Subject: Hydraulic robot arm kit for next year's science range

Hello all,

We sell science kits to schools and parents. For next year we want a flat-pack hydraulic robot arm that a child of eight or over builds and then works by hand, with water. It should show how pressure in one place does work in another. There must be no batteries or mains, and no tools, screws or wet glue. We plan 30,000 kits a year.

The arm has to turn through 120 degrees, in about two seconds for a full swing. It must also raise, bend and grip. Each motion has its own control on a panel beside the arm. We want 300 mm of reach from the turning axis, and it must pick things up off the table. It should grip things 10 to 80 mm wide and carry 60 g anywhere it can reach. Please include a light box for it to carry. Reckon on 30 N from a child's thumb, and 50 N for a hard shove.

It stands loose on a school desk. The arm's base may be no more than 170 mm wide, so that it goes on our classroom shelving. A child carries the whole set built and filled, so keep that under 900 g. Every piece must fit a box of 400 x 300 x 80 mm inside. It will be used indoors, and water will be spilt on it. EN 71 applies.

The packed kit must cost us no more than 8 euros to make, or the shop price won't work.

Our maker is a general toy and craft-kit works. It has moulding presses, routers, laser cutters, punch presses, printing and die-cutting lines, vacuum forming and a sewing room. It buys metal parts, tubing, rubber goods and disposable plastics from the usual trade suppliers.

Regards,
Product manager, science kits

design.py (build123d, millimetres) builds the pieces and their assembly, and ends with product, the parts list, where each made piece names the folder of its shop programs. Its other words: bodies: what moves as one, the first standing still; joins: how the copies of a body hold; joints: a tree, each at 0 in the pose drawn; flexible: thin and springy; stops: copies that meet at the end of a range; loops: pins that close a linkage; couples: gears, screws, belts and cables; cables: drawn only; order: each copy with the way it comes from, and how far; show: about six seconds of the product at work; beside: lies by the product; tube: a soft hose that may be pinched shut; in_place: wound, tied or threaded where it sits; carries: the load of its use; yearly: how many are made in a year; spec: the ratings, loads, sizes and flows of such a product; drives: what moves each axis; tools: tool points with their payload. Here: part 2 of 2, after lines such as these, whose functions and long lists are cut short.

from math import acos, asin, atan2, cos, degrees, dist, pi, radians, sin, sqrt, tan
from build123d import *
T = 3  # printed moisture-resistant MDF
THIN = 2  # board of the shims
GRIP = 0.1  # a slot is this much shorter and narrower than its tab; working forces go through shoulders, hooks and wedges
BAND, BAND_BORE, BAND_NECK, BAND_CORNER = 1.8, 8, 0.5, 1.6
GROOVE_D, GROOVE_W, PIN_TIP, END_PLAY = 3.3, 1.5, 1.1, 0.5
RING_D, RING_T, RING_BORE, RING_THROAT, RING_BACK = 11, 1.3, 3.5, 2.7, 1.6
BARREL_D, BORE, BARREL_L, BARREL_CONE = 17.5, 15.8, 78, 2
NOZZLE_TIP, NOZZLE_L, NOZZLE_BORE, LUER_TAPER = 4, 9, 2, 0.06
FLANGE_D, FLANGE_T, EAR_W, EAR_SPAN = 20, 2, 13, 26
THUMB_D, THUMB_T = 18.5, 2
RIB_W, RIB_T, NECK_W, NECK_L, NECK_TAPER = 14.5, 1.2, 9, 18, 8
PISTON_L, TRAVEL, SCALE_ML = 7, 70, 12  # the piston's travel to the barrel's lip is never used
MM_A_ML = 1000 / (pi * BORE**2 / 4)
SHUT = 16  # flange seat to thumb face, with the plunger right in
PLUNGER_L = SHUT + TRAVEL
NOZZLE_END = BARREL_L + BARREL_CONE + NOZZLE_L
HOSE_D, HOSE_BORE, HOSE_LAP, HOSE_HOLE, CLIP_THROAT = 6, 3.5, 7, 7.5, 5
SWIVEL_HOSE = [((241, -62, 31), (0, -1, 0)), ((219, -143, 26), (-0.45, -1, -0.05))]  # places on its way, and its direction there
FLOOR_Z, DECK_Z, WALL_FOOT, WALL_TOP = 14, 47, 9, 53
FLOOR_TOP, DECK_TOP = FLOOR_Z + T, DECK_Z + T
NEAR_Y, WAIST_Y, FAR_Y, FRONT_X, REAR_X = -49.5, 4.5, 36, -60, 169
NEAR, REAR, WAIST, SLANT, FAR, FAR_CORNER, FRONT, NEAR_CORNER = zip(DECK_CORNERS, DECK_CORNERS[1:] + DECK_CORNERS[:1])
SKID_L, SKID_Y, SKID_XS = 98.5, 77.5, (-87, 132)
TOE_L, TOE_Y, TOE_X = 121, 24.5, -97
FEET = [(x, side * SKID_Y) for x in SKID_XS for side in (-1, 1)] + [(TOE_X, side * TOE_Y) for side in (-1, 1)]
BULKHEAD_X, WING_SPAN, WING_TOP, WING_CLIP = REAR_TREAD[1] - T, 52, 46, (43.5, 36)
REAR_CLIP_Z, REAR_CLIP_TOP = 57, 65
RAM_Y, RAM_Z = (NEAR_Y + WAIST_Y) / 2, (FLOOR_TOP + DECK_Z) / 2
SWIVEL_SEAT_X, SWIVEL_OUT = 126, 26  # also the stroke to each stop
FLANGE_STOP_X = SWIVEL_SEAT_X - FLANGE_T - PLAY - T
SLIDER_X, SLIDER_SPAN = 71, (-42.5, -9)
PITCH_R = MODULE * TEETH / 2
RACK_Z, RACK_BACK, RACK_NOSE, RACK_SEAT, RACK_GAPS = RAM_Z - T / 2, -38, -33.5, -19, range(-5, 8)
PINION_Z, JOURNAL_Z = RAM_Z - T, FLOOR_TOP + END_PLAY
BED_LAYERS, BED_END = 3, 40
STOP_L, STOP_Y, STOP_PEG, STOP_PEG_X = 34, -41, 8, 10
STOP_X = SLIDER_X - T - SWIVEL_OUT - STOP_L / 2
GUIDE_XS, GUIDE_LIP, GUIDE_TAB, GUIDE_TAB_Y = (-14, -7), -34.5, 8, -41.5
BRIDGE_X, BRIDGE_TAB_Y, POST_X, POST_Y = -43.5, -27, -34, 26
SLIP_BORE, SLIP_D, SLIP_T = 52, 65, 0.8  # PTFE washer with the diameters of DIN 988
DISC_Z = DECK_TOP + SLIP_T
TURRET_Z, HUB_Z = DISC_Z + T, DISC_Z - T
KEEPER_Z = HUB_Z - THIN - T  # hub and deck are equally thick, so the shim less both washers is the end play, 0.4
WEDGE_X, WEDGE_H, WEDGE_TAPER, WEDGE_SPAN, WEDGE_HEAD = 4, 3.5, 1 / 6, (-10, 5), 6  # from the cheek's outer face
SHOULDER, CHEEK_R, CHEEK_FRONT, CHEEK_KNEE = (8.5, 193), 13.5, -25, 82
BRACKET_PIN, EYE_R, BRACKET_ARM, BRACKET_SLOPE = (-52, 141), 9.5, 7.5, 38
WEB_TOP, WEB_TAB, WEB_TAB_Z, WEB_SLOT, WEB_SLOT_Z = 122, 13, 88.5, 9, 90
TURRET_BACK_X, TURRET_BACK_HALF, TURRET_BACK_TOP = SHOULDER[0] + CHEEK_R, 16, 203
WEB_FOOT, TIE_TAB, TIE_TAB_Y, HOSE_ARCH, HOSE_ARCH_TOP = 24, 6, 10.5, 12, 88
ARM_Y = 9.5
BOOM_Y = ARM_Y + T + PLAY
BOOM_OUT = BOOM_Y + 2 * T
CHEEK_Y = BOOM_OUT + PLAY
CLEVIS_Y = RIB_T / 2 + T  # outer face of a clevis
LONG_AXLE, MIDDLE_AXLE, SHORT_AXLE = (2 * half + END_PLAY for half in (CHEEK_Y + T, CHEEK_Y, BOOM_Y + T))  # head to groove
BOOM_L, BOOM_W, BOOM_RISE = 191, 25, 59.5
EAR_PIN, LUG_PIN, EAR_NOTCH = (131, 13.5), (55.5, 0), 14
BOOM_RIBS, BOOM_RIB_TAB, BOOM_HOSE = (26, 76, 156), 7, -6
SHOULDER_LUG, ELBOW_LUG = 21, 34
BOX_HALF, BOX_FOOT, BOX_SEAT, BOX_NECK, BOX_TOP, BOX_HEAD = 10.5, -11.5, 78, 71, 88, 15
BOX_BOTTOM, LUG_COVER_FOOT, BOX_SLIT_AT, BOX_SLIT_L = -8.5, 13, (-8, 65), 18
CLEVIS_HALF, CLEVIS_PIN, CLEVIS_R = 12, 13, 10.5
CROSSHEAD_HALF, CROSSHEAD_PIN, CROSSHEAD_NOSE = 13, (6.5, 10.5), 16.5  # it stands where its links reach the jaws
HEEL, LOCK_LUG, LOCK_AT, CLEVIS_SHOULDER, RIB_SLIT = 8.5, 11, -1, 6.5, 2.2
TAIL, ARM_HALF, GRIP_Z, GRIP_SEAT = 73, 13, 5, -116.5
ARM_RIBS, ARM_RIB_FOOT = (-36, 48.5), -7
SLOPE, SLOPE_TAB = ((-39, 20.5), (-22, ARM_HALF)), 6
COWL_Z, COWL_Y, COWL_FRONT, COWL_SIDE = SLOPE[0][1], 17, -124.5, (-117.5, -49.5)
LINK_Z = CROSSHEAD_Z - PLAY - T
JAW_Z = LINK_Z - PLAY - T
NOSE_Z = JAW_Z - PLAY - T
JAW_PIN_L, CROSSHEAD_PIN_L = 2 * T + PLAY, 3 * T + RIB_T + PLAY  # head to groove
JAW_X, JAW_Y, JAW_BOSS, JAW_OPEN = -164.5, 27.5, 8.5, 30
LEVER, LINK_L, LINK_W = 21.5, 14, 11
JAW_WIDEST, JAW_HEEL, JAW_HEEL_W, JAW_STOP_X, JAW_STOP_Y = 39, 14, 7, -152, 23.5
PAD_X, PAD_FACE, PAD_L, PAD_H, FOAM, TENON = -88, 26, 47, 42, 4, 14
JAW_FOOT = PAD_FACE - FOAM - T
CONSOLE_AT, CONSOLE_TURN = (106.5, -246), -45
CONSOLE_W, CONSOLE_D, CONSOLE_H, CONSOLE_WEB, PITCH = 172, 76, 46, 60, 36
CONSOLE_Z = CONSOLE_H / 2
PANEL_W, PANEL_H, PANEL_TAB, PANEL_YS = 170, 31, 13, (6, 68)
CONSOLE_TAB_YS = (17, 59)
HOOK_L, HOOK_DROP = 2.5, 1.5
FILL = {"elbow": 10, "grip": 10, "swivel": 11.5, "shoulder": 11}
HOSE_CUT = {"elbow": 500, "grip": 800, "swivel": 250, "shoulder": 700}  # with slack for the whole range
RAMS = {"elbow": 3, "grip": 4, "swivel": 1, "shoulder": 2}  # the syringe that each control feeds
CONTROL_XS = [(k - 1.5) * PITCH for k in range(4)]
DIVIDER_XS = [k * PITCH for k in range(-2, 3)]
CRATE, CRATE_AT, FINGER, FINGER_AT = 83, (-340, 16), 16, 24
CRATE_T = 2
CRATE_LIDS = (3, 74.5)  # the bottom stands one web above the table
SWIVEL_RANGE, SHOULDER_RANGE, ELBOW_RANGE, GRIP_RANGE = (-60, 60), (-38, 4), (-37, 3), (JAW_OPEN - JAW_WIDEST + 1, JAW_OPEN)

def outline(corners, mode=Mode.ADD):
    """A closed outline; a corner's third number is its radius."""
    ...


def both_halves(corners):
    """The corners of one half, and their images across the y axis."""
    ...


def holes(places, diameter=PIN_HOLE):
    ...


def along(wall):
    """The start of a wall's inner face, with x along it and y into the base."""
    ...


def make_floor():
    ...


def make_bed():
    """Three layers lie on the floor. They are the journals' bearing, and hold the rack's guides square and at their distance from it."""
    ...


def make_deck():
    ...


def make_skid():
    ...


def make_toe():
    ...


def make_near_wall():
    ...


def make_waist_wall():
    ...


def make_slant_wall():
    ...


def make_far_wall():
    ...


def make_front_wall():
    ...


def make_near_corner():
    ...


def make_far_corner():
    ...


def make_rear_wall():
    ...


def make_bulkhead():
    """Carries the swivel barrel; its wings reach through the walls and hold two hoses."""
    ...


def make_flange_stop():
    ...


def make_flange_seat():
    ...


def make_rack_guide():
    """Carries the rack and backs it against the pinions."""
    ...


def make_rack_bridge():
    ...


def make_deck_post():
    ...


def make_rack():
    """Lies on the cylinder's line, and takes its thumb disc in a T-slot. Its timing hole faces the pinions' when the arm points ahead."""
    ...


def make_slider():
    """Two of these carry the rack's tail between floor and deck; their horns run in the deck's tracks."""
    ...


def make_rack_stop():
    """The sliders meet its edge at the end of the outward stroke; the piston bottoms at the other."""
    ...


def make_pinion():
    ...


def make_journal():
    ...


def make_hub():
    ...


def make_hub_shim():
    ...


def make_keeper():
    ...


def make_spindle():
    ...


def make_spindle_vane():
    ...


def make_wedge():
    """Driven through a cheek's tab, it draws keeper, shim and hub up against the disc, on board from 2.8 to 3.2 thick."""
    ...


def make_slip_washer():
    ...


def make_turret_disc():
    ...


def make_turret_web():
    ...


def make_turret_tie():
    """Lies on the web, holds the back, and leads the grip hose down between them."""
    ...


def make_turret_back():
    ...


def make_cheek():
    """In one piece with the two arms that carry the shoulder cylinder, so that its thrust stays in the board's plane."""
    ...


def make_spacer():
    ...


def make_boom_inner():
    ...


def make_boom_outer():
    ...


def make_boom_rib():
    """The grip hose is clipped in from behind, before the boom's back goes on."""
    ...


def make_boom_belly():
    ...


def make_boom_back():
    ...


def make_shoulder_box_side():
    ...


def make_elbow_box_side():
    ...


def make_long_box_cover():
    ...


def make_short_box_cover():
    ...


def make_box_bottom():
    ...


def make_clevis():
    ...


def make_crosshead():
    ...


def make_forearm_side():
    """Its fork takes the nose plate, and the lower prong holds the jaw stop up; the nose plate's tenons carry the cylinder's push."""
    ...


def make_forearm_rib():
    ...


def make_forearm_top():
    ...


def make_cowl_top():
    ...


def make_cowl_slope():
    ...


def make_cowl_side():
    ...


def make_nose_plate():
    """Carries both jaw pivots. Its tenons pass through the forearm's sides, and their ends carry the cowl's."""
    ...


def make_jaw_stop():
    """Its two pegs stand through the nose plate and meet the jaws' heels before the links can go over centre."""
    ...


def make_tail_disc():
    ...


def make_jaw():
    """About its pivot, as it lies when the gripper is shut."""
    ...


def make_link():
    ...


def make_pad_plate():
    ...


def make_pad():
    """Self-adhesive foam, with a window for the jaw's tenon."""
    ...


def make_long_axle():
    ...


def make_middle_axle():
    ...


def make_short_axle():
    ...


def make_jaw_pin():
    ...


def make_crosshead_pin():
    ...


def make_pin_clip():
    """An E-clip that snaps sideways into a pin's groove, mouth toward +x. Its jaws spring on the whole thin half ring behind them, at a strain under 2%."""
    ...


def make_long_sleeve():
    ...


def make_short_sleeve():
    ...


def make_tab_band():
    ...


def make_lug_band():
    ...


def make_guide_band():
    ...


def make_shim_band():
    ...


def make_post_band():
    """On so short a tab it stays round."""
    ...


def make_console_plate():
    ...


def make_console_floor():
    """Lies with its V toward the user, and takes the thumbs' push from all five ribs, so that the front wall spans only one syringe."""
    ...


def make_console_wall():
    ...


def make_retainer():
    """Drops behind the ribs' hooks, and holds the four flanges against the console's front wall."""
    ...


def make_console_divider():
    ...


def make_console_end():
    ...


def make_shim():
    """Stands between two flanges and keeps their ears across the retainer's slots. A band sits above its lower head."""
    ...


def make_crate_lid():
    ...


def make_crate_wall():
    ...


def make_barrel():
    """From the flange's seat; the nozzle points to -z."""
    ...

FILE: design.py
def make_plunger():
    """From the thumb face."""
    waist = NECK_L + NECK_TAPER
    with BuildPart() as plunger:
        for plane in (Plane.XZ, Plane.YZ):
            with BuildSketch(plane):
                outline(both_halves([(NECK_W / 2, -THUMB_T), (NECK_W / 2, -NECK_L), (RIB_W / 2, -waist), (RIB_W / 2, -PLUNGER_L)]))
            extrude(amount=RIB_T / 2, both=True)
        for depth, diameter, thickness in ((THUMB_T, THUMB_D, THUMB_T), (waist + 3, RIB_W, RIB_T), (PLUNGER_L, RIB_W, RIB_T)):
            with BuildSketch(Plane.XY.offset(-depth)):
                Circle(diameter / 2)
            extrude(amount=thickness)
    return plunger.part


def make_piston():
    """From the plunger's thumb face; two lips seal in the bore."""
    r, back, front = BORE / 2, -PLUNGER_L, -PLUNGER_L - PISTON_L
    with BuildPart() as piston:
        with BuildSketch(Plane.XZ):
            outline([(0, back), (r, back), (r, back - 2), (r - 0.6, back - 2.5), (r - 0.6, front + 2.5), (r, front + 2), (r, front), (0, front - BARREL_CONE)])
        revolve(axis=Axis.Z)
    return piston.part


def hose_lap(nozzle_tip):
    """The end of a hose, stretched over a Luer cone."""
    tip = (NOZZLE_TIP - GRIP) / 2
    with BuildPart(mode=Mode.PRIVATE) as lap:
        with BuildSketch(Plane(nozzle_tip * Rot(90, 0, 0))):
            outline([(tip, 0), (HOSE_D / 2, 0), (HOSE_D / 2 + LUER_TAPER * HOSE_LAP / 2, HOSE_LAP), (tip + LUER_TAPER * HOSE_LAP / 2, HOSE_LAP)])
        revolve(axis=Axis(nozzle_tip))
    return lap.part


def make_hose_end():
    return hose_lap(lying(-NOZZLE_END))


def make_swivel_hose():
    """As it lies from the swivel cylinder to its control."""
    start, end = (seat * lying(-NOZZLE_END) for seat in (SEATS[0], SEATS[6]))
    route = [(start.position, way(start, 0, 0, -1)), *SWIVEL_HOSE, (end.position, way(end, 0, 0, 1))]
    with BuildPart() as hose:
        with BuildLine() as run:
            Spline(*[at for at, _ in route], tangents=[Vector(direction).normalized() for _, direction in route])
        with BuildSketch(Plane(start)):
            Circle(HOSE_D / 2)
            holes([(0, 0)], HOSE_BORE)
        sweep(path=run.line)
        add([hose_lap(start), hose_lap(end)])
    return hose.part


# Places


def lying(z):
    return Pos(0, 0, z)


def lengthwise(y):
    """A board upright along x, from y to y + T."""
    return Location(Plane.XZ.offset(-y - T))


def crosswise(x):
    """A board upright across x, from x to x + T."""
    return Location(Plane.YZ.offset(x))


def pair(y):
    """Two boards whose inner faces lie y to each side; the near one first."""
    return [lengthwise(-y - T), lengthwise(y)]


def standing(wall):
    return along(wall) * Location(Plane.XZ)


def point(frame, x, y, z):
    return [round(v, 4) for v in (frame * Pos(x, y, z)).position]


def way(frame, x, y, z):
    return [round(v, 6) for v in (frame * Pos(x, y, z)).position - frame.position]


def cylinder(lug_pin, rod_pin, lug, side):
    """The frame of a cylinder box whose lug points to side (1: rearward), and the height of its thumb face."""
    span = dist(lug_pin, rod_pin)
    lean = degrees(atan2(rod_pin[0] - lug_pin[0], rod_pin[2] - lug_pin[2]) + side * asin(lug / span))
    return Pos(*lug_pin) * Rot(0, lean, 0) * Rot(0, 0, 0 if side > 0 else 180) * Pos(-lug, 0, 0), sqrt(span**2 - lug**2) - CLEVIS_PIN


def through(pin, half):
    """An axle whose head bears half the joint's width to the near side."""
    return Pos(pin[0], -half, pin[2]) * Rot(-90, 0, 0)


def lug_bands(thumb, half):
    return [thumb * Pos(side * half, 0, LOCK_AT) * Rot(0, side * 90, 0) for side in (-1, 1)]


def outward(at, y):
    """Two places on a line across the arm, y to each side and facing outward; the near one first."""
    return [at * Pos(0, side * y, 0) * Rot(-side * 90, 0, 0) for side in (-1, 1)]


BASE = Location()
SHOULDER_AT = [SHOULDER[0], 0, SHOULDER[1]]
BRACKET_AT = [BRACKET_PIN[0], 0, BRACKET_PIN[1]]
BOOM = Pos(*SHOULDER_AT) * Rot(0, BOOM_RISE - 180, 0)
EAR_AT, LUG_AT, ELBOW_AT = (point(BOOM, x, 0, z) for x, z in (EAR_PIN, LUG_PIN, (BOOM_L, 0)))
FOREARM = Pos(*ELBOW_AT)
TAIL_AT = point(FOREARM, TAIL, 0, 0)
SHOULDER_BOX, SHOULDER_THUMB = cylinder(BRACKET_AT, EAR_AT, SHOULDER_LUG, 1)
ELBOW_BOX, ELBOW_THUMB = cylinder(LUG_AT, TAIL_AT, ELBOW_LUG, -1)
BOXES = [SHOULDER_BOX, ELBOW_BOX]
CONSOLE = Pos(*CONSOLE_AT) * Rot(0, 0, CONSOLE_TURN)
CRATE_PLACE = Pos(*CRATE_AT)

LEVER_X, LEVER_Y = JAW_X - LEVER * sin(radians(JAW_OPEN)), JAW_Y - LEVER * cos(radians(JAW_OPEN))
LINK_TURN = degrees(asin((LEVER_Y - CROSSHEAD_PIN[0]) / LINK_L))
LINK_X = LEVER_X + LINK_L * cos(radians(LINK_TURN))
JAWS = [FOREARM * Pos(0, 0, JAW_Z + T / 2) * Rot(flip, 0, 0) * Pos(JAW_X, -JAW_Y, -T / 2) * Rot(0, 0, JAW_OPEN) for flip in (0, 180)]
PADS = [jaw * Pos(PAD_X, JAW_FOOT, T / 2) * Rot(-90, 0, 0) for jaw in JAWS]

# Syringes: swivel, shoulder, elbow, grip, then the console's from left to right
FORWARD = Rot(0, -90, 0)
SEATS = [
    Pos(SWIVEL_SEAT_X, RAM_Y, RAM_Z) * FORWARD,
    *[box * lying(BOX_SEAT) for box in BOXES],
    FOREARM * Pos(GRIP_SEAT, 0, GRIP_Z) * FORWARD,
    *[CONSOLE * Pos(x, PANEL_YS[0], CONSOLE_Z) * Rot(90, 0, 0) * Rot(0, 0, 90) for x in CONTROL_XS],
]
OUT = [SWIVEL_OUT, SHOULDER_THUMB - BOX_SEAT - SHUT, ELBOW_THUMB - BOX_SEAT - SHUT, GRIP_SEAT - LINK_X - CROSSHEAD_PIN[1] - SHUT]
OUT += [FILL[axis] * MM_A_ML - OUT[n - 1] for axis, n in RAMS.items()]
THUMBS = [seat * lying(SHUT + out) for seat, out in zip(SEATS, OUT)]
CROSSHEAD = THUMBS[3] * Rot(0, 0, 90)

AXLES = [
    (through(SHOULDER_AT, CHEEK_Y + T), LONG_AXLE),
    (through(BRACKET_AT, CHEEK_Y + T), LONG_AXLE),
    (through(LUG_AT, BOOM_OUT), MIDDLE_AXLE),
    (through(ELBOW_AT, BOOM_OUT), MIDDLE_AXLE),
    (through(EAR_AT, BOOM_Y + T), SHORT_AXLE),
    (through(TAIL_AT, ARM_Y + 2 * T), SHORT_AXLE),
]
DOWN = Rot(180, 0, 0)
GRIPPER_PINS = [
    (FOREARM * Pos(x, side * y, z + T) * DOWN, length)
    for x, y, z, length in ((JAW_X, JAW_Y, JAW_Z, JAW_PIN_L), (LEVER_X, LEVER_Y, LINK_Z, JAW_PIN_L), (LINK_X, CROSSHEAD_PIN[0], GRIP_Z + RIB_T / 2, CROSSHEAD_PIN_L))
    for side in (-1, 1)
]
CLIPS = [place * lying(length + (GROOVE_W - RING_T) / 2) for place, length in AXLES + GRIPPER_PINS]
ACROSS = Rot(0, 0, 90)
TAB_BANDS = [
    *[Pos(x, y, FLOOR_TOP) for x, y in FEET],
    Pos(BULKHEAD_X + T / 2, RAM_Y, DECK_TOP) * ACROSS,
    *[place for box in BOXES for place in outward(box * lying(BOX_BOTTOM + T / 2), ARM_Y + T)],
    *[place * ACROSS for x in ARM_RIBS for place in outward(FOREARM * Pos(x + T / 2, 0, 0), ARM_Y + T)],
]
LUG_BANDS = [*lug_bands(THUMBS[1], CLEVIS_HALF), *lug_bands(THUMBS[2], CLEVIS_HALF), *lug_bands(CROSSHEAD, CROSSHEAD_HALF)]
WEDGES = [Pos(WEDGE_X, 0, KEEPER_Z) * Rot(0, 0, turn) * Pos(0, CHEEK_Y + T, 0) * crosswise(-T / 2) for turn in (180, 0)]

if __name__ == "__main__":
    skid, toe, rack_guide, slider, pinion = make_skid(), make_toe(), make_rack_guide(), make_slider(), make_pinion()
    bed, journal, wedge, slip_washer = make_bed(), make_journal(), make_wedge(), make_slip_washer()
    cheek, spacer, boom_inner, boom_outer, boom_rib = make_cheek(), make_spacer(), make_boom_inner(), make_boom_outer(), make_boom_rib()
    shoulder_box_side, elbow_box_side, box_bottom = make_shoulder_box_side(), make_elbow_box_side(), make_box_bottom()
    long_box_cover, short_box_cover, clevis, crosshead = make_long_box_cover(), make_short_box_cover(), make_clevis(), make_crosshead()
    forearm_side, forearm_rib, cowl_side, tail_disc = make_forearm_side(), make_forearm_rib(), make_cowl_side(), make_tail_disc()
    jaw, link, pad_plate, pad = make_jaw(), make_link(), make_pad_plate(), make_pad()
    middle_axle, short_axle, pin_clip, jaw_pin, crosshead_pin = make_middle_axle(), make_short_axle(), make_pin_clip(), make_jaw_pin(), make_crosshead_pin()
    long_axle, long_sleeve, short_sleeve = make_long_axle(), make_long_sleeve(), make_short_sleeve()
    tab_band, lug_band, shim_band, hose_end = make_tab_band(), make_lug_band(), make_shim_band(), make_hose_end()
    console_wall, console_divider, console_end, shim = make_console_wall(), make_console_divider(), make_console_end(), make_shim()
    crate_lid, crate_wall, barrel, plunger, piston = make_crate_lid(), make_crate_wall(), make_barrel(), make_plunger(), make_piston()
    assembly = Compound(children=[
        lying(FLOOR_Z) * make_floor(),  # Floor-1
        *[lying(FLOOR_TOP + k * T) * bed for k in range(BED_LAYERS)],  # Bed
        lying(DECK_Z) * make_deck(),  # Deck-1
        *[Pos(x, 0, 0) * place * skid for x in SKID_XS for place in pair(SKID_Y - T / 2)],  # Skid
        *[Pos(TOE_X, 0, 0) * place * toe for place in pair(TOE_Y - T / 2)],  # Toe
        standing(NEAR) * make_near_wall(),  # Near wall-1
        standing(REAR) * make_rear_wall(),  # Rear wall-1
        standing(WAIST) * make_waist_wall(),  # Waist wall-1
        standing(SLANT) * make_slant_wall(),  # Slant wall-1
        standing(FAR) * make_far_wall(),  # Far wall-1
        standing(FAR_CORNER) * make_far_corner(),  # Far corner-1
        standing(FRONT) * make_front_wall(),  # Front wall-1
        standing(NEAR_CORNER) * make_near_corner(),  # Near corner-1
        Pos(0, RAM_Y, 0) * crosswise(BULKHEAD_X) * make_bulkhead(),  # Bulkhead-1
        Pos(0, RAM_Y, 0) * crosswise(SWIVEL_SEAT_X) * make_flange_seat(),  # Flange seat-1
        Pos(0, RAM_Y, 0) * crosswise(FLANGE_STOP_X) * make_flange_stop(),  # Flange stop-1
        *[crosswise(x) * rack_guide for x in GUIDE_XS],  # Rack guide
        crosswise(BRIDGE_X) * make_rack_bridge(),  # Rack bridge-1
        Pos(0, POST_Y, 0) * crosswise(POST_X) * make_deck_post(),  # Deck post-1
        lying(RACK_Z) * make_rack(),  # Rack-1
        *[crosswise(x) * slider for x in (SLIDER_X - T, SLIDER_X)],  # Slider
        Pos(STOP_X, 0, 0) * lengthwise(STOP_Y - T / 2) * make_rack_stop(),  # Rack stop-1
        *[lying(PINION_Z + k * T) * pinion for k in (0, 1)],  # Pinion
        *[lying(JOURNAL_Z + k * T) * journal for k in range(BED_LAYERS)],  # Journal
        lying(KEEPER_Z) * make_keeper(),  # Keeper-1
        lying(HUB_Z - THIN) * make_hub_shim(),  # Hub shim-1
        lying(HUB_Z) * make_hub(),  # Hub-1
        *[lying(z) * slip_washer for z in (KEEPER_Z + T, DECK_TOP)],  # Slip washer
        lengthwise(-T / 2) * make_spindle(),  # Spindle-1
        crosswise(-T / 2) * make_spindle_vane(),  # Spindle vane-1
        *[place * wedge for place in WEDGES],  # Wedge
        lying(DISC_Z) * make_turret_disc(),  # Turret disc-1
        crosswise(-T / 2) * make_turret_web(),  # Turret web-1
        lying(WEB_TOP) * make_turret_tie(),  # Turret tie-1
        crosswise(TURRET_BACK_X) * make_turret_back(),  # Turret back-1
        *[place * cheek for place in pair(CHEEK_Y)],  # Cheek
        *[Pos(*BRACKET_AT) * place * spacer for y in (BOOM_Y, BOOM_Y + T) for place in pair(y)],  # Spacer
        *[BOOM * place * boom_inner for place in pair(BOOM_Y)],  # Boom inner
        *[BOOM * place * boom_outer for place in pair(BOOM_Y + T)],  # Boom outer
        *[BOOM * crosswise(x - T / 2) * boom_rib for x in BOOM_RIBS],  # Boom rib
        BOOM * lying(BOOM_W / 2) * make_boom_belly(),  # Boom belly-1
        BOOM * lying(-BOOM_W / 2 - T) * make_boom_back(),  # Boom back-1
        *[SHOULDER_BOX * place * shoulder_box_side for place in pair(ARM_Y)],  # Shoulder box side
        *[ELBOW_BOX * place * elbow_box_side for place in pair(ARM_Y)],  # Elbow box side
        *[box * crosswise(-BOX_HALF - T) * long_box_cover for box in BOXES],  # Long box cover
        *[box * crosswise(BOX_HALF) * short_box_cover for box in BOXES],  # Short box cover
        *[box * lying(BOX_BOTTOM) * box_bottom for box in BOXES],  # Box bottom
        *[thumb * place * clevis for thumb in THUMBS[1:3] for place in pair(RIB_T / 2)],  # Clevis
        *[CROSSHEAD * place * crosshead for place in pair(RIB_T / 2)],  # Crosshead
        *[FOREARM * place * forearm_side for place in pair(ARM_Y)],  # Forearm side
        *[FOREARM * crosswise(x) * forearm_rib for x in ARM_RIBS],  # Forearm rib
        FOREARM * lying(ARM_HALF) * make_forearm_top(),  # Forearm top-1
        FOREARM * lying(COWL_Z) * make_cowl_top(),  # Cowl top-1
        FOREARM * Rot(90, 0, 0) * along(SLOPE) * Rot(-90, 0, 0) * make_cowl_slope(),  # Cowl slope-1
        *[FOREARM * place * cowl_side for place in pair(COWL_Y)],  # Cowl side
        FOREARM * lying(NOSE_Z) * make_nose_plate(),  # Nose plate-1
        FOREARM * crosswise(JAW_STOP_X - T / 2) * make_jaw_stop(),  # Jaw stop-1
        *[Pos(*TAIL_AT) * place * tail_disc for place in pair(ARM_Y + T)],  # Tail disc
        *[place * jaw for place in JAWS],  # Jaw
        *[FOREARM * Pos(LEVER_X, side * LEVER_Y, LINK_Z) * Rot(0, 0, -side * LINK_TURN) * link for side in (-1, 1)],  # Link
        *[place * pad_plate for place in PADS],  # Pad plate
        *[place * lying(T) * pad for place in PADS],  # Pad
        *[place * long_axle for place, _ in AXLES[:2]],  # Long axle
        *[place * middle_axle for place, _ in AXLES[2:4]],  # Middle axle
        *[place * short_axle for place, _ in AXLES[4:]],  # Short axle
        *[place * jaw_pin for place, _ in GRIPPER_PINS[:4]],  # Jaw pin
        *[place * crosshead_pin for place, _ in GRIPPER_PINS[4:]],  # Crosshead pin
        *[place * pin_clip for place in CLIPS],  # Pin clip
        *[place * long_sleeve for place in outward(Pos(*EAR_AT), CLEVIS_Y + END_PLAY / 2)],  # Long sleeve
        *[place * short_sleeve for place in outward(Pos(*TAIL_AT), CLEVIS_Y + END_PLAY / 2)],  # Short sleeve
        *[place * tab_band for place in TAB_BANDS],  # Tab band
        *[place * lug_band for place in LUG_BANDS],  # Lug band
        Pos((sum(GUIDE_XS) + T) / 2, GUIDE_TAB_Y, DECK_TOP) * make_guide_band(),  # Guide band-1
        Pos(POST_X + T / 2, POST_Y, DECK_TOP) * make_post_band(),  # Post band-1
        *[CONSOLE * Pos(x, y, CONSOLE_H) * ACROSS * tab_band for x in DIVIDER_XS[::4] for y in CONSOLE_TAB_YS],  # Console band
        *[CONSOLE * Pos(x, PANEL_YS[0] - THIN / 2, CONSOLE_Z - PANEL_H / 2 - BAND) * shim_band for x in DIVIDER_XS[1::2]],  # Shim band
        CONSOLE * Pos(0, CONSOLE_D, 0) * Rot(0, 0, 180) * make_console_floor(),  # Console floor-1
        CONSOLE * lying(CONSOLE_H - T) * make_console_plate(),  # Console plate-1
        *[CONSOLE * lying(CONSOLE_Z) * lengthwise(y) * console_wall for y in PANEL_YS],  # Console wall
        *[CONSOLE * lying(CONSOLE_Z) * crosswise(x - T / 2) * console_end for x in DIVIDER_XS[::4]],  # Console end
        *[CONSOLE * lying(CONSOLE_Z) * crosswise(x - T / 2) * console_divider for x in DIVIDER_XS[1:4]],  # Console divider
        *[CONSOLE * Pos(x, PANEL_YS[0], CONSOLE_Z) * Location(Plane.XZ) * shim for x in DIVIDER_XS[1::2]],  # Shim
        CONSOLE * lying(CONSOLE_Z) * lengthwise(PANEL_YS[0] - FLANGE_T - T) * make_retainer(),  # Retainer-1
        *[CRATE_PLACE * lying(z) * crate_lid for z in CRATE_LIDS],  # Crate lid
        *[CRATE_PLACE * Rot(0, 0, turn) * Location(Plane.XZ.offset(CRATE / 2 - CRATE_T)) * crate_wall for turn in (0, 90, 180, 270)],  # Crate wall
        *[seat * barrel for seat in SEATS],  # Barrel
        *[thumb * plunger for thumb in THUMBS],  # Plunger
        *[thumb * piston for thumb in THUMBS],  # Piston
        BASE * make_swivel_hose(),  # Swivel hose-1
        *[SEATS[n - 1] * hose_end for n in (2, 8)],  # Shoulder hose
        *[SEATS[n - 1] * hose_end for n in (3, 5)],  # Elbow hose
        *[SEATS[n - 1] * hose_end for n in (4, 6)],  # Grip hose
    ])


# The product

YELLOW, GREY, DARK, BLACK, BARE = "#f2b211 paint", "#9a9ca2 paint", "#55575c paint", "#26262a paint", "MDF"

BOARDS = {
    YELLOW: [
        "Deck", "Skid", "Toe", "Near wall", "Waist wall", "Slant wall", "Far wall", "Far corner", "Front wall", "Near corner", "Turret disc", "Cheek", "Spacer",
        "Boom outer", "Boom belly", "Boom back", "Shoulder box side", "Elbow box side", "Long box cover", "Short box cover", "Forearm side", "Forearm top",
        "Cowl top", "Cowl slope", "Cowl side", "Nose plate", "Link", "Pad plate", "Console plate", "Retainer", "Shim",
    ],
    GREY: ["Jaw", "Tail disc", "Clevis"],
    DARK: ["Crosshead"],
    BLACK: ["Floor"],
    BARE: [
        "Rear wall", "Bulkhead", "Flange seat", "Flange stop", "Rack guide", "Rack bridge", "Rack stop", "Deck post", "Rack", "Slider", "Pinion", "Journal", "Keeper", "Hub",
        "Bed", "Hub shim", "Spindle", "Spindle vane", "Wedge", "Turret web", "Turret tie", "Turret back", "Boom inner", "Boom rib", "Box bottom", "Forearm rib", "Jaw stop",
        "Console floor", "Console wall", "Console end", "Console divider",
    ],
}
PINS = ["Long axle", "Middle axle", "Short axle", "Jaw pin", "Crosshead pin", "Pin clip", "Long sleeve", "Short sleeve"]
BANDS = {"#b9b4aa rubber": ["Tab band", "Lug band", "Guide band", "Post band"], "black rubber": ["Console band", "Shim band"]}
CLEAR = "#d9dadd clear plastic"
SYRINGE = f"syringe 10 ml Luer slip with scale to {SCALE_ML} ml, as hydraulic cylinder"
HOSE_GRAMS = 0.023  # a mm
X, Y, Z = [1, 0, 0], [0, 1, 0], [0, 0, 1]
AHEAD, NEARSIDE, BELOW = [-1, 0, 0], [0, -1, 0], [0, 0, -1]


def folder(name):
    return name.lower().replace(" ", "_")


def copies(name, *numbers):
    return [f"{name}-{n}" for n in numbers]


def rod(n):
    return [f"Plunger-{n}", f"Piston-{n}"]


def pressed(these, those):
    return [[a, b, "press"] for a in these for b in those]


def put(names, direction=None, travel=20):
    return {"put": names, "from": direction, "travel": travel} if direction else {"put": names}


def from_both_sides(name, first=1, frame=BASE, axis=Y, travel=20):
    return [put([f"{name}-{first + k}"], way(frame, *(side * v for v in axis)), travel) for k, side in enumerate((-1, 1))]


def clip_on(*numbers):
    return [put([f"Pin clip-{k}"], way(CLIPS[k - 1], *AHEAD), 8) for k in numbers]


def stretched_on(names):
    return {"put": names, "in_place": "opened"}


def hose(axis):
    return f"clear PVC hose {HOSE_BORE} x {HOSE_D}, {HOSE_CUT[axis]} long"


def hinge(name, on, moves, at, axis, span):
    return {"name": name, "type": "hinge", "on": on, "moves": moves, "at": at, "axis": axis, "range": list(span)}


def stroke(name, on, moves, n, span):
    """The slide of syringe n; its plunger comes out with rising values."""
    return {"name": name, "type": "slide", "on": on, "moves": moves, "at": point(SEATS[n - 1], 0, 0, 0), "axis": way(SEATS[n - 1], 0, 0, 1), "range": [round(v, 2) for v in span]}


def whole_stroke(n):
    return -OUT[n - 1], SCALE_ML * MM_A_ML - OUT[n - 1]


def nozzle(body, n, sense):
    """The end of a hose on syringe n: sense 1 leaves the nozzle, -1 comes to it."""
    return [body, point(SEATS[n - 1], 0, 0, -NOZZLE_END), way(SEATS[n - 1], 0, 0, -sense)]


def via(body, frame, at, direction):
    return [body, point(frame, *at), way(frame, *direction)]


def box_bands(k):
    return copies("Tab band", 6 + 2 * k, 7 + 2 * k)


def cylinder_steps(name, k, n, frame):
    """Syringe n and its hose are filled and bled in the hand, nozzle up, and left shut; box k then closes round it, and a clevis round its thumb disc."""
    return {"group": f"{name.lower()} cylinder", "steps": [
        put([f"Barrel-{n}", *rod(n)]),
        put([f"{name} hose-1"], way(frame, *BELOW)),
        put([f"Box bottom-{k}"], way(frame, *BELOW)),
        *from_both_sides(f"{name} box side", 1, frame),
        stretched_on(box_bands(k)),
        put([f"Long box cover-{k}"], way(frame, *AHEAD)),
        put([f"Short box cover-{k}"], way(frame, *X), 40),
        *from_both_sides("Clevis", 2 * k - 1, frame),
        stretched_on(copies("Lug band", 2 * k - 1, 2 * k)),
    ]}


def plunger_end_joins(layers, n, first):
    return pressed(layers, [f"Plunger-{n}", *copies("Lug band", first, first + 1)])


def cylinder_joins(name, k, n):
    sides, layers = copies(f"{name} box side", 1, 2), copies("Clevis", 2 * k - 1, 2 * k)
    box = pressed(sides, [f"Barrel-{n}", f"Box bottom-{k}", f"Long box cover-{k}", f"Short box cover-{k}"]) + pressed([f"Box bottom-{k}"], box_bands(k))
    return box + plunger_end_joins(layers, n, 2 * k - 1)


SWIVEL_STROKE = radians(PITCH_R)  # mm a degree
WALLS = ["Near wall-1", "Rear wall-1", "Waist wall-1", "Slant wall-1", "Far wall-1", "Front wall-1"]
UPRIGHTS = ["Bulkhead-1", "Flange seat-1", "Flange stop-1", "Rack guide-1", "Rack guide-2", "Rack bridge-1", "Deck post-1"]
PIVOTS = {  # each pin, and the board that it is seated in
    "Long axle-1": "Cheek-1", "Long axle-2": "Cheek-1", "Middle axle-1": "Boom outer-1", "Middle axle-2": "Boom outer-1", "Short axle-1": "Boom inner-1",
    "Short axle-2": "Forearm side-1", "Jaw pin-1": "Jaw-1", "Jaw pin-2": "Jaw-2", "Jaw pin-3": "Link-1", "Jaw pin-4": "Link-2",
    "Crosshead pin-1": "Crosshead-1", "Crosshead pin-2": "Crosshead-1",
}
FOOTING = copies("Skid", 1, 2, 3, 4) + copies("Toe", 1, 2)
IN_THE_BED = ["Rack guide-1", "Rack guide-2", "Rack bridge-1", "Deck post-1"]
BEDS, JOURNALS = (copies(name, *range(1, BED_LAYERS + 1)) for name in ("Bed", "Journal"))
SPINDLE, HUB_STACK = ["Spindle-1", "Spindle vane-1"], ["Keeper-1", "Hub shim-1", "Hub-1"]
CONSOLE_RIBS = copies("Console end", 1, 2) + copies("Console divider", 1, 2, 3)
TOWARD_USER = way(CONSOLE, *NEARSIDE)
CLIP_X = BULKHEAD_X + T / 2
# Force at a cylinder, rated and peak: a thumb's 30 and 50 N less both pistons' drag, or 0.8 and 0.95 bar of suction less its own.
THUMB, PISTON_DRAG = (30, 50), 4
PUSH = [thumb - 2 * PISTON_DRAG for thumb in THUMB]
SUCTION = [bar / 10 * pi * BORE**2 / 4 - PISTON_DRAG for bar in (0.8, 0.95)]
# Each axis: the force that does its work, its shortest and longest lever over the range (a jaw's share, for the grip), and its speed.
# There are no brakes: the pistons' drag, about 8 N, holds the empty arm (4 N at the shoulder); with a load (7 N) the thumb stays on the plunger until the hose's pinch clamp is shut.
# Loaded at full reach, washers, journals, rack and hoses take 7 N of the swivel's 11.7.
AXES = {"swivel": (SUCTION, PITCH_R, PITCH_R, 60), "shoulder": (PUSH, 64, 81, 20), "elbow": (SUCTION, 62, 77, 20), "grip": (SUCTION, 10.2, 10.8, 40)}
HOSES = {
    "elbow": [
        nozzle("elbow box", 3, 1),
        ["turret", [TURRET_BACK_X + 8, 0, TURRET_BACK_TOP], [0.35, 0, -1]],
        ["turret", [48, 0, 149], [0.4, -0.02, -1]],
        ["base", [100, -14, 72], [0.7, -0.5, -0.7]],
        ["base", [122, -56, 59], [0.4, -0.7, -0.4]],
        ["base", [CLIP_X, RAM_Y - WING_CLIP[0], WING_CLIP[1]], X],
        ["base", [181, -95, 31], [0, -1, -0.15]],
        nozzle("base", 5, -1),
    ],
    "grip": [
        nozzle("forearm", 4, 1),
        via("forearm", FOREARM, (-4.5, 0, -5), (1, 0, -0.9)),
        *[via("boom", BOOM, (x, 0, BOOM_HOSE), AHEAD) for x in reversed(BOOM_RIBS)],
        ["turret", [SHOULDER[0] + 7, 0, SHOULDER[1] + 1], [0.4, 0, -1]],
        ["turret", [17, 0, 170], BELOW],
        ["turret", [12, 0, WEB_TOP], BELOW],
        ["turret", [TURRET_BACK_X + T / 2, 0, HOSE_ARCH_TOP - 13], [0.8, 0, -0.7]],
        ["base", [66, -20, REAR_CLIP_Z + 0.5], [1, -0.1, 0]],
        ["base", [REAR_X + T / 2, RAM_Y, REAR_CLIP_Z], X],
        ["base", [236, -60, 44], [0.1, -1, -0.3]],
        nozzle("base", 6, -1),
    ],
    "shoulder": [
        nozzle("shoulder box", 2, 1),
        ["base", [-69, 20, 58], [0.05, 0.5, -1]],
        ["base", [-46, 62, 24], [1, 0.3, -0.1]],
        ["base", [60, 42, 24], [1, -0.35, 0.05]],
        ["base", [CLIP_X, RAM_Y + WING_CLIP[0], WING_CLIP[1]], X],
        ["base", [226, -22, 20], [0.55, -1, -0.1]],
        ["base", [250, -150, 17], [-0.05, -1, 0.05]],
        nozzle("base", 8, -1),
    ],
}

product = {
    "name": "Hydraulic robot arm kit",
    "yearly": 30000,
    "pieces": {
        **{name: {"folder": folder(name), "material": "MDF", "finish": finish} for finish, names in BOARDS.items() for name in names},
        **{name: {"folder": folder(name), "material": "ABS", "finish": "#303033 plastic"} for name in PINS},
        "Pad": {"folder": "pad", "material": "foam", "finish": "#232070 foam"},
        **{name: {"folder": folder(name), "material": "foam", "finish": "#f2b211 foam"} for name in ("Crate lid", "Crate wall")},
        **{name: {"bought": f"silicone band {BAND_BORE} x {BAND}", "material": "silicone", "finish": finish, "grams": 0.1} for finish, names in BANDS.items() for name in names},
        "Slip washer": {"bought": f"PTFE washer {SLIP_BORE} x {SLIP_D} x {SLIP_T}", "material": "PTFE", "finish": "white plastic", "grams": 1.3},
        "Barrel": {"bought": SYRINGE, "material": "PP", "finish": "#e6e7ea plastic", "grams": 3.7},
        "Plunger": {"bought": SYRINGE, "material": "PP", "finish": "#e6e7ea plastic", "grams": 3},
        "Piston": {"bought": SYRINGE, "material": "rubber", "finish": "black rubber", "grams": 0.9},
        "Swivel hose": {"bought": hose("swivel"), "material": "PVC", "finish": CLEAR, "tube": HOSE_D, "flexible": True, "grams": round(HOSE_GRAMS * HOSE_CUT["swivel"], 1)},
        # One each of the three hoses that move with the arm: its two copies are its two ends, and the run between them stands under "cables"
        **{f"{axis.title()} hose": {"bought": f"end of one {hose(axis)}", "material": "PVC", "finish": CLEAR} for axis in HOSES},
    },
    "bodies": {
        "base": ["Floor-1"],  # the loose console stands still too, and so is listed with it; the load chart counts neither its weight nor its footing
        "rack": ["Rack-1", "Slider-1", "Slider-2", *rod(1)],
        "turret": [
            "Turret web-1", "Turret disc-1", "Turret tie-1", "Turret back-1", *HUB_STACK, *SPINDLE, *JOURNALS, *copies("Pinion", 1, 2), *copies("Cheek", 1, 2),
            *copies("Wedge", 1, 2), *copies("Slip washer", 1, 2), *copies("Spacer", 1, 2, 3, 4), *copies("Long axle", 1, 2), *copies("Pin clip", 1, 2),
        ],
        "boom": [
            *copies("Boom inner", 1, 2), *copies("Boom outer", 1, 2), *copies("Boom rib", 1, 2, 3), "Boom belly-1", "Boom back-1",
            *copies("Middle axle", 1, 2), "Short axle-1", *copies("Long sleeve", 1, 2), *copies("Pin clip", 3, 4, 5),
        ],
        "shoulder box": [*copies("Shoulder box side", 1, 2), "Long box cover-1", "Short box cover-1", "Box bottom-1", *box_bands(1), "Barrel-2", "Shoulder hose-1"],
        "shoulder rod": [*rod(2), *copies("Clevis", 1, 2), *copies("Lug band", 1, 2)],
        "elbow box": [*copies("Elbow box side", 1, 2), "Long box cover-2", "Short box cover-2", "Box bottom-2", *box_bands(2), "Barrel-3", "Elbow hose-1"],
        "elbow rod": [*rod(3), *copies("Clevis", 3, 4), *copies("Lug band", 3, 4)],
        "forearm": [
            *copies("Forearm side", 1, 2), *copies("Forearm rib", 1, 2), "Forearm top-1", "Cowl top-1", "Cowl slope-1", *copies("Cowl side", 1, 2), "Nose plate-1",
            "Jaw stop-1", *copies("Tab band", 12, 13, 14, 15), "Barrel-4", "Grip hose-1", *copies("Tail disc", 1, 2), "Short axle-2", *copies("Short sleeve", 1, 2), "Pin clip-6",
        ],
        "crosshead": [*rod(4), *copies("Crosshead", 1, 2), *copies("Lug band", 5, 6), *copies("Crosshead pin", 1, 2), *copies("Pin clip", 11, 12)],
        "near jaw": ["Jaw-1", "Pad plate-1", "Pad-1", "Jaw pin-1", "Pin clip-7"],
        "far jaw": ["Jaw-2", "Pad plate-2", "Pad-2", "Jaw pin-2", "Pin clip-8"],
        "near link": ["Link-1", "Jaw pin-3", "Pin clip-9"],
        "far link": ["Link-2", "Jaw pin-4", "Pin clip-10"],
        **{f"{axis} plunger": rod(n) for n, axis in enumerate(RAMS, 5)},
    },
    "joins": [
        *pressed(["Floor-1"], FOOTING + UPRIGHTS + WALLS[:-1] + ["Near corner-1", "Far corner-1", "Rack stop-1"]),
        *pressed(["Deck-1"], UPRIGHTS + WALLS),
        *pressed(["Rack-1"], ["Slider-1", "Slider-2", "Plunger-1"]),
        *pressed(BEDS, IN_THE_BED),
        *[[board, f"Tab band-{k}", "press"] for k, board in enumerate([*FOOTING, "Bulkhead-1"], 1)],
        *pressed(copies("Rack guide", 1, 2), ["Guide band-1"]),
        ["Deck post-1", "Post band-1", "press"],
        *pressed(["Turret web-1"], ["Cheek-1", "Cheek-2", "Turret disc-1", "Turret tie-1"]),
        *pressed(["Turret back-1"], ["Turret disc-1", "Turret tie-1"]),
        *pressed(copies("Cheek", 1, 2), ["Turret disc-1", *HUB_STACK]),
        *[[f"Cheek-{k}", f"Wedge-{k}", "press"] for k in (1, 2)],
        [*SPINDLE, "press"],
        *pressed(SPINDLE, [*JOURNALS, "Pinion-1", "Pinion-2", *HUB_STACK]),
        *pressed(copies("Boom rib", 1, 2, 3), copies("Boom inner", 1, 2) + copies("Boom outer", 1, 2)),
        *pressed(copies("Boom inner", 1, 2), ["Boom belly-1", "Boom back-1"]),
        *cylinder_joins("Shoulder", 1, 2),
        *cylinder_joins("Elbow", 2, 3),
        *pressed(copies("Forearm side", 1, 2), ["Forearm rib-1", "Forearm rib-2", "Barrel-4", "Forearm top-1", "Cowl top-1", "Cowl slope-1", "Nose plate-1"]),
        *pressed(["Nose plate-1"], ["Cowl side-1", "Cowl side-2", "Jaw stop-1"]),
        *[join for k in (1, 2) for join in pressed([f"Forearm rib-{k}"], copies("Tab band", 10 + 2 * k, 11 + 2 * k))],
        *plunger_end_joins(copies("Crosshead", 1, 2), 4, 5),
        *[join for k in (1, 2) for join in ([f"Jaw-{k}", f"Pad plate-{k}", "press"], [f"Pad-{k}", f"Pad plate-{k}", "glue"])],
        *[[pin, board, "press"] for pin, board in PIVOTS.items()],
        ["Short axle-2", "Tail disc-1", "press"],
        *[[pin, f"Pin clip-{k}", "snap"] for k, pin in enumerate(PIVOTS, 1)],
        *[join for k in (1, 2) for join in pressed([f"Console end-{k}"], ["Console plate-1", *copies("Console band", 2 * k - 1, 2 * k)])],
        *pressed(CONSOLE_RIBS, ["Console floor-1", "Console wall-1", "Console wall-2", "Retainer-1"]),
        *pressed(["Swivel hose-1"], copies("Barrel", 1, 7)),
        *[[f"{axis.title()} hose-{k}", f"Barrel-{n}", "press"] for control, axis in enumerate(RAMS, 5) if axis in HOSES for k, n in ((1, RAMS[axis]), (2, control))],
        *pressed(["Shim-1"], ["Console divider-1", "Shim band-1"]),
        *pressed(["Shim-2"], ["Console divider-3", "Shim band-2"]),
        *pressed(copies("Crate lid", 1, 2), copies("Crate wall", 1, 2, 3, 4)),
    ],
    "joints": [
        hinge("swivel", "base", "turret", [0, 0, DECK_Z + T / 2], Z, SWIVEL_RANGE),
        hinge("shoulder", "turret", "boom", SHOULDER_AT, Y, SHOULDER_RANGE),
        hinge("elbow", "boom", "forearm", ELBOW_AT, Y, ELBOW_RANGE),
        hinge("grip", "forearm", "near jaw", point(FOREARM, JAW_X, -JAW_Y, JAW_Z), BELOW, GRIP_RANGE),
        hinge("far jaw", "forearm", "far jaw", point(FOREARM, JAW_X, JAW_Y, JAW_Z), Z, GRIP_RANGE),
        hinge("near link", "near jaw", "near link", point(FOREARM, LEVER_X, -LEVER_Y, LINK_Z), Z, (-10, 25)),
        hinge("far link", "far jaw", "far link", point(FOREARM, LEVER_X, LEVER_Y, LINK_Z), BELOW, (-10, 25)),
        hinge("shoulder box", "turret", "shoulder box", BRACKET_AT, Y, (-30, 5)),
        hinge("elbow box", "boom", "elbow box", LUG_AT, Y, (-10, 10)),
        stroke("swivel ram", "base", "rack", 1, [SWIVEL_STROKE * v for v in SWIVEL_RANGE]),
        stroke("shoulder ram", "shoulder box", "shoulder rod", 2, whole_stroke(2)),
        stroke("elbow ram", "elbow box", "elbow rod", 3, whole_stroke(3)),
        stroke("grip ram", "forearm", "crosshead", 4, (-11.2, 3)),
        *[stroke(f"{axis} control", "base", f"{axis} plunger", n, whole_stroke(n)) for n, axis in enumerate(RAMS, 5)],
    ],
    "loops": [
        {"between": ["shoulder rod", "boom"], "at": EAR_AT, "axis": Y},
        {"between": ["elbow rod", "forearm"], "at": TAIL_AT, "axis": Y},
        {"between": ["near link", "crosshead"], "at": point(FOREARM, LINK_X, -CROSSHEAD_PIN[0], LINK_Z + T), "axis": Z},
        {"between": ["far link", "crosshead"], "at": point(FOREARM, LINK_X, CROSSHEAD_PIN[0], LINK_Z + T), "axis": Z},
    ],
    "stops": [
        {"joint": "swivel", "at": -round(SWIVEL_OUT / SWIVEL_STROKE, 1), "between": ["Slider-1", "Rack stop-1"]},
        {"joint": "shoulder control", "at": -round(OUT[7], 2), "between": ["Piston-8", "Barrel-8"]},
        {"joint": "grip", "at": JAW_OPEN - JAW_WIDEST, "between": ["Jaw-1", "Jaw stop-1"]},
    ],
    "couples": [
        {"follows": "swivel ram", "drive": "swivel", "ratio": -SWIVEL_STROKE, "between": ["Rack-1", "Pinion-1"]},
        # The water in each hose links two pistons of one bore: a control goes in by as much as its cylinder comes out
        *[{"follows": f"{axis} control", "drive": f"{axis} ram", "ratio": -1, "between": copies("Piston", control, RAMS[axis])} for control, axis in enumerate(RAMS, 5)],
    ],
    "drives": [
        {"joint": axis, "by": [f"Barrel-{RAMS[axis]}", f"Plunger-{RAMS[axis]}"], "rated": round(rated * lever / 1000, 2), "peak": round(peak * lever / 1000, 2), "speed": speed}
        for axis, ((rated, peak), lever, _, speed) in AXES.items()
    ],
    # The base stands loose on skids 158 apart. Load chart: 45 g anywhere; the rated load through the whole swivel with the boom
    # over 53 degrees or the pads within 270 of the axis, and to 56 degrees of swivel at full reach, beyond which it tips.
    "tools": [{"on": "Nose plate-1", "at": [point(PADS[0], 0, 0, T + FOAM)[0], 0, point(PADS[0], 0, 0, 0)[2]], "payload_kg": 0.06}],
    # No electrics. The supply is the user's hand on four control syringes, 1.3 bar at 30 N; each feeds one cylinder by one 3.5 x 6 hose:
    # syringe 5 the elbow (3), syringe 6 the grip (4), syringe 7 the swivel (1), syringe 8 the shoulder (2).
    # The three hoses below each carry a bought pinch clamp beside the console, about 4 g, which isn't drawn.
    "cables": [{"d": HOSE_D, "finish": CLEAR, "through": route} for route in HOSES.values()],
    "order": [
        put(["Floor-1"]),
        put([*IN_THE_BED, "Rack stop-1"], Z),
        *[put([name], Z, 50) for name in BEDS],
        {"group": "rack", "steps": [put(["Rack-1"]), put(["Slider-2"], AHEAD, 115), put(["Slider-1"], AHEAD, 115)]},
        {"put": ["@rack"], "path": [[35, 0, 0], [0, 0, 40]]},
        {"group": "swivel cylinder", "steps": [put(["Barrel-1", *rod(1)]), put(["Flange stop-1"], AHEAD, 70), put(["Flange seat-1"], X, 100), put(["Bulkhead-1"], X, 80)]},
        put(["@swivel cylinder"], Z, 50),
        {"group": "spindle", "steps": [
            put(["Spindle-1"]),
            put(["Spindle vane-1"], Z, 40),
            *[put([name], BELOW) for name in reversed(JOURNALS)],
            *[put([name], Z, 30) for name in copies("Pinion", 1, 2)],
        ]},
        put(["@spindle"], Z, 40),  # the base is still open: the pinions mesh in plain view, timing hole to timing hole
        *[put([name], Z) for name in (*HUB_STACK, "Slip washer-1", "Deck-1", "Slip washer-2")],
        stretched_on(["Tab band-7", "Guide band-1", "Post band-1"]),
        {"group": "turret", "steps": [
            put(["Turret web-1"]),
            put(["Turret tie-1"], Z),
            *from_both_sides("Cheek"),
            put(["Turret back-1"], X),
            put(["Turret disc-1"], BELOW, 30),
        ]},
        put(["@turret"], Z, 30),
        *from_both_sides("Wedge", travel=45),
        *[put([name], way(along(wall), *NEARSIDE), 60) for name, wall in zip(WALLS, (NEAR, REAR, WAIST, SLANT, FAR, FRONT))],
        put(["Near corner-1", "Far corner-1"], Z, 50),
        put(FOOTING, BELOW),
        stretched_on(copies("Tab band", 1, 2, 3, 4, 5, 6)),
        {"group": "boom", "steps": [
            put(["Boom inner-2"]),
            put(copies("Boom rib", 1, 2, 3), NEARSIDE),
            put(["Boom inner-1"], NEARSIDE),
            *from_both_sides("Boom outer"),
            put(["Boom belly-1"], way(BOOM, *Z)),
        ]},
        put(["@boom"], Z, 40),
        put(["Long axle-1"], NEARSIDE, 60),
        *clip_on(1),
        cylinder_steps("Shoulder", 1, 2, SHOULDER_BOX),
        put(["@shoulder cylinder"], AHEAD, 60),  # pinned shut: the boom stays down until its control is on, so that no air is drawn in
        *[put(copies("Spacer", k, k + 1), BELOW, 30) for k in (1, 3)],
        put(copies("Long sleeve", 1, 2), AHEAD, 30),
        put(["Long axle-2", "Short axle-1"], NEARSIDE, 60),
        *clip_on(2, 5),
        {"group": "forearm", "steps": [
            put(["Barrel-4", *rod(4)]),
            put(["Grip hose-1"], X),  # filled and bled now, nozzle up, and left at the 2 ml mark: the jaws would leave it too little stroke for that
            *from_both_sides("Crosshead", 1, CROSSHEAD),
            stretched_on(copies("Lug band", 5, 6)),
            put(["Forearm rib-1"], X),
            put(["Forearm side-2"], Y),
            put(["Forearm rib-2"], NEARSIDE),
            {"group": "nose", "steps": [put(["Nose plate-1"]), put(["Jaw stop-1"], BELOW)]},
            {"put": ["@nose"], "path": [[0, -ARM_Y - T, 0], [-40, 0, 0], [0, 0, -30]]},
            put(["Forearm side-1"], NEARSIDE, 40),
            stretched_on(copies("Tab band", 12, 13, 14, 15)),
            put(["Cowl slope-1"], way(Rot(90, 0, 0) * along(SLOPE), *Y)),
            put(["Forearm top-1", "Cowl top-1"], Z),
            *from_both_sides("Cowl side"),
            put(copies("Link", 1, 2), AHEAD, 30),
            put(copies("Crosshead pin", 1, 2), Z),
            *clip_on(11, 12),
            put(copies("Jaw", 1, 2), AHEAD, 30),
            put(copies("Jaw pin", 1, 2, 3, 4), Z),
            *clip_on(7, 8, 9, 10),
            *[put([f"{name}-{k}"], way(PADS[k - 1], *Z), 10) for k in (1, 2) for name in ("Pad plate", "Pad")],
        ]},
        put(["@forearm"], Z, 50),
        put(["Middle axle-2"], NEARSIDE, 60),
        *clip_on(4),
        {"put": ["Boom back-1"], "path": [way(BOOM, 0, 0, -5), way(BOOM, -30, 0, 0), way(BOOM, 0, 0, -20)]},  # over the grip hose, which now lies in the ribs' clips
        cylinder_steps("Elbow", 2, 3, ELBOW_BOX),
        put(["@elbow cylinder"], X, 60),
        put(copies("Short sleeve", 1, 2), X, 30),
        *from_both_sides("Tail disc"),
        put(["Middle axle-1", "Short axle-2"], NEARSIDE, 60),
        *clip_on(3, 6),
        {"group": "console", "steps": [
            put(["Console wall-2"]),
            put(CONSOLE_RIBS, TOWARD_USER),
            put(["Console wall-1"], TOWARD_USER),
            put(["Console floor-1"], BELOW),
            put(["Console plate-1"], Z),
            stretched_on(copies("Console band", 1, 2, 3, 4)),
            *[put([f"Barrel-{n}", *rod(n)], TOWARD_USER, 100) for n in (5, 6, 7, 8)],
            put(copies("Shim", 1, 2), TOWARD_USER),
            {"put": ["Retainer-1"], "path": [[0, 0, HOOK_DROP], way(CONSOLE, 0, -10, 0), [0, 0, -20]]},
            stretched_on(copies("Shim band", 1, 2)),
        ]},
        put(["@console"], Z),
        # The arm's three cylinders are full already: so narrow a hose keeps its water with one end open. The swivel's is bled in place, with the base
        # tipped nozzle up, and left shut. Boom down, forearm up and jaws shut bring the water to each hose's end, which then goes on its control,
        # filled with the rest of the pair's water. No joint inside the arm is opened for this.
        {"put": ["Swivel hose-1"], "in_place": "threaded"},
        put([f"{axis.title()} hose-2" for axis in HOSES], way(CONSOLE, *Y)),
        {"group": "crate", "steps": [
            put(["Crate wall-1"]),
            put(copies("Crate lid", 1, 2), Y),
            *[put([f"Crate wall-{k}"], side) for k, side in ((2, X), (3, Y), (4, AHEAD))],
        ]},
        put(["@crate"], Z),
    ],
    "show": [
        {"move": {"swivel": 40, "grip": -8}, "seconds": 1},
        {"move": {"shoulder": -30, "elbow": -30}, "seconds": 1.2},
        {"move": {"grip": 28}, "seconds": 0.7},
        {"move": {"shoulder": 2, "elbow": -5}, "seconds": 1.1},
        {"move": {"swivel": -45}, "seconds": 1.4},
        {"move": {"shoulder": -20, "elbow": -20, "grip": 0}, "seconds": 1},
        {"move": {"swivel": 0, "shoulder": 0, "elbow": 0}, "seconds": 1},
    ],
    "beside": copies("Crate lid", 1, 2) + copies("Crate wall", 1, 2, 3, 4),
    "carries": [{"on": copies("Pad plate", 1, 2), "newtons": 0.6}],
    "spec": {
        "grams": 780,  # dry, with all the hose but without the clamps
        "size": [None, None, 375],
        "loads": [
            *[{"joint": f"{axis} control", "newtons": THUMB[1]} for axis in RAMS],
            *[{"joint": axis, "newton_metres": round(PUSH[1] * lever / 1000, 2)} for axis, (_, _, lever, _) in AXES.items()],
        ],
        "flows": [
            {"of": "water", "bar": 2.4, "in": point(SEATS[control - 1], 0, 0, 1 - TRAVEL - PISTON_L), "out": point(SEATS[RAMS[axis] - 1], 0, 0, 1 - TRAVEL - PISTON_L), "bore": NOZZLE_BORE}
            for control, axis in enumerate(RAMS, 5)
        ],
    },
}
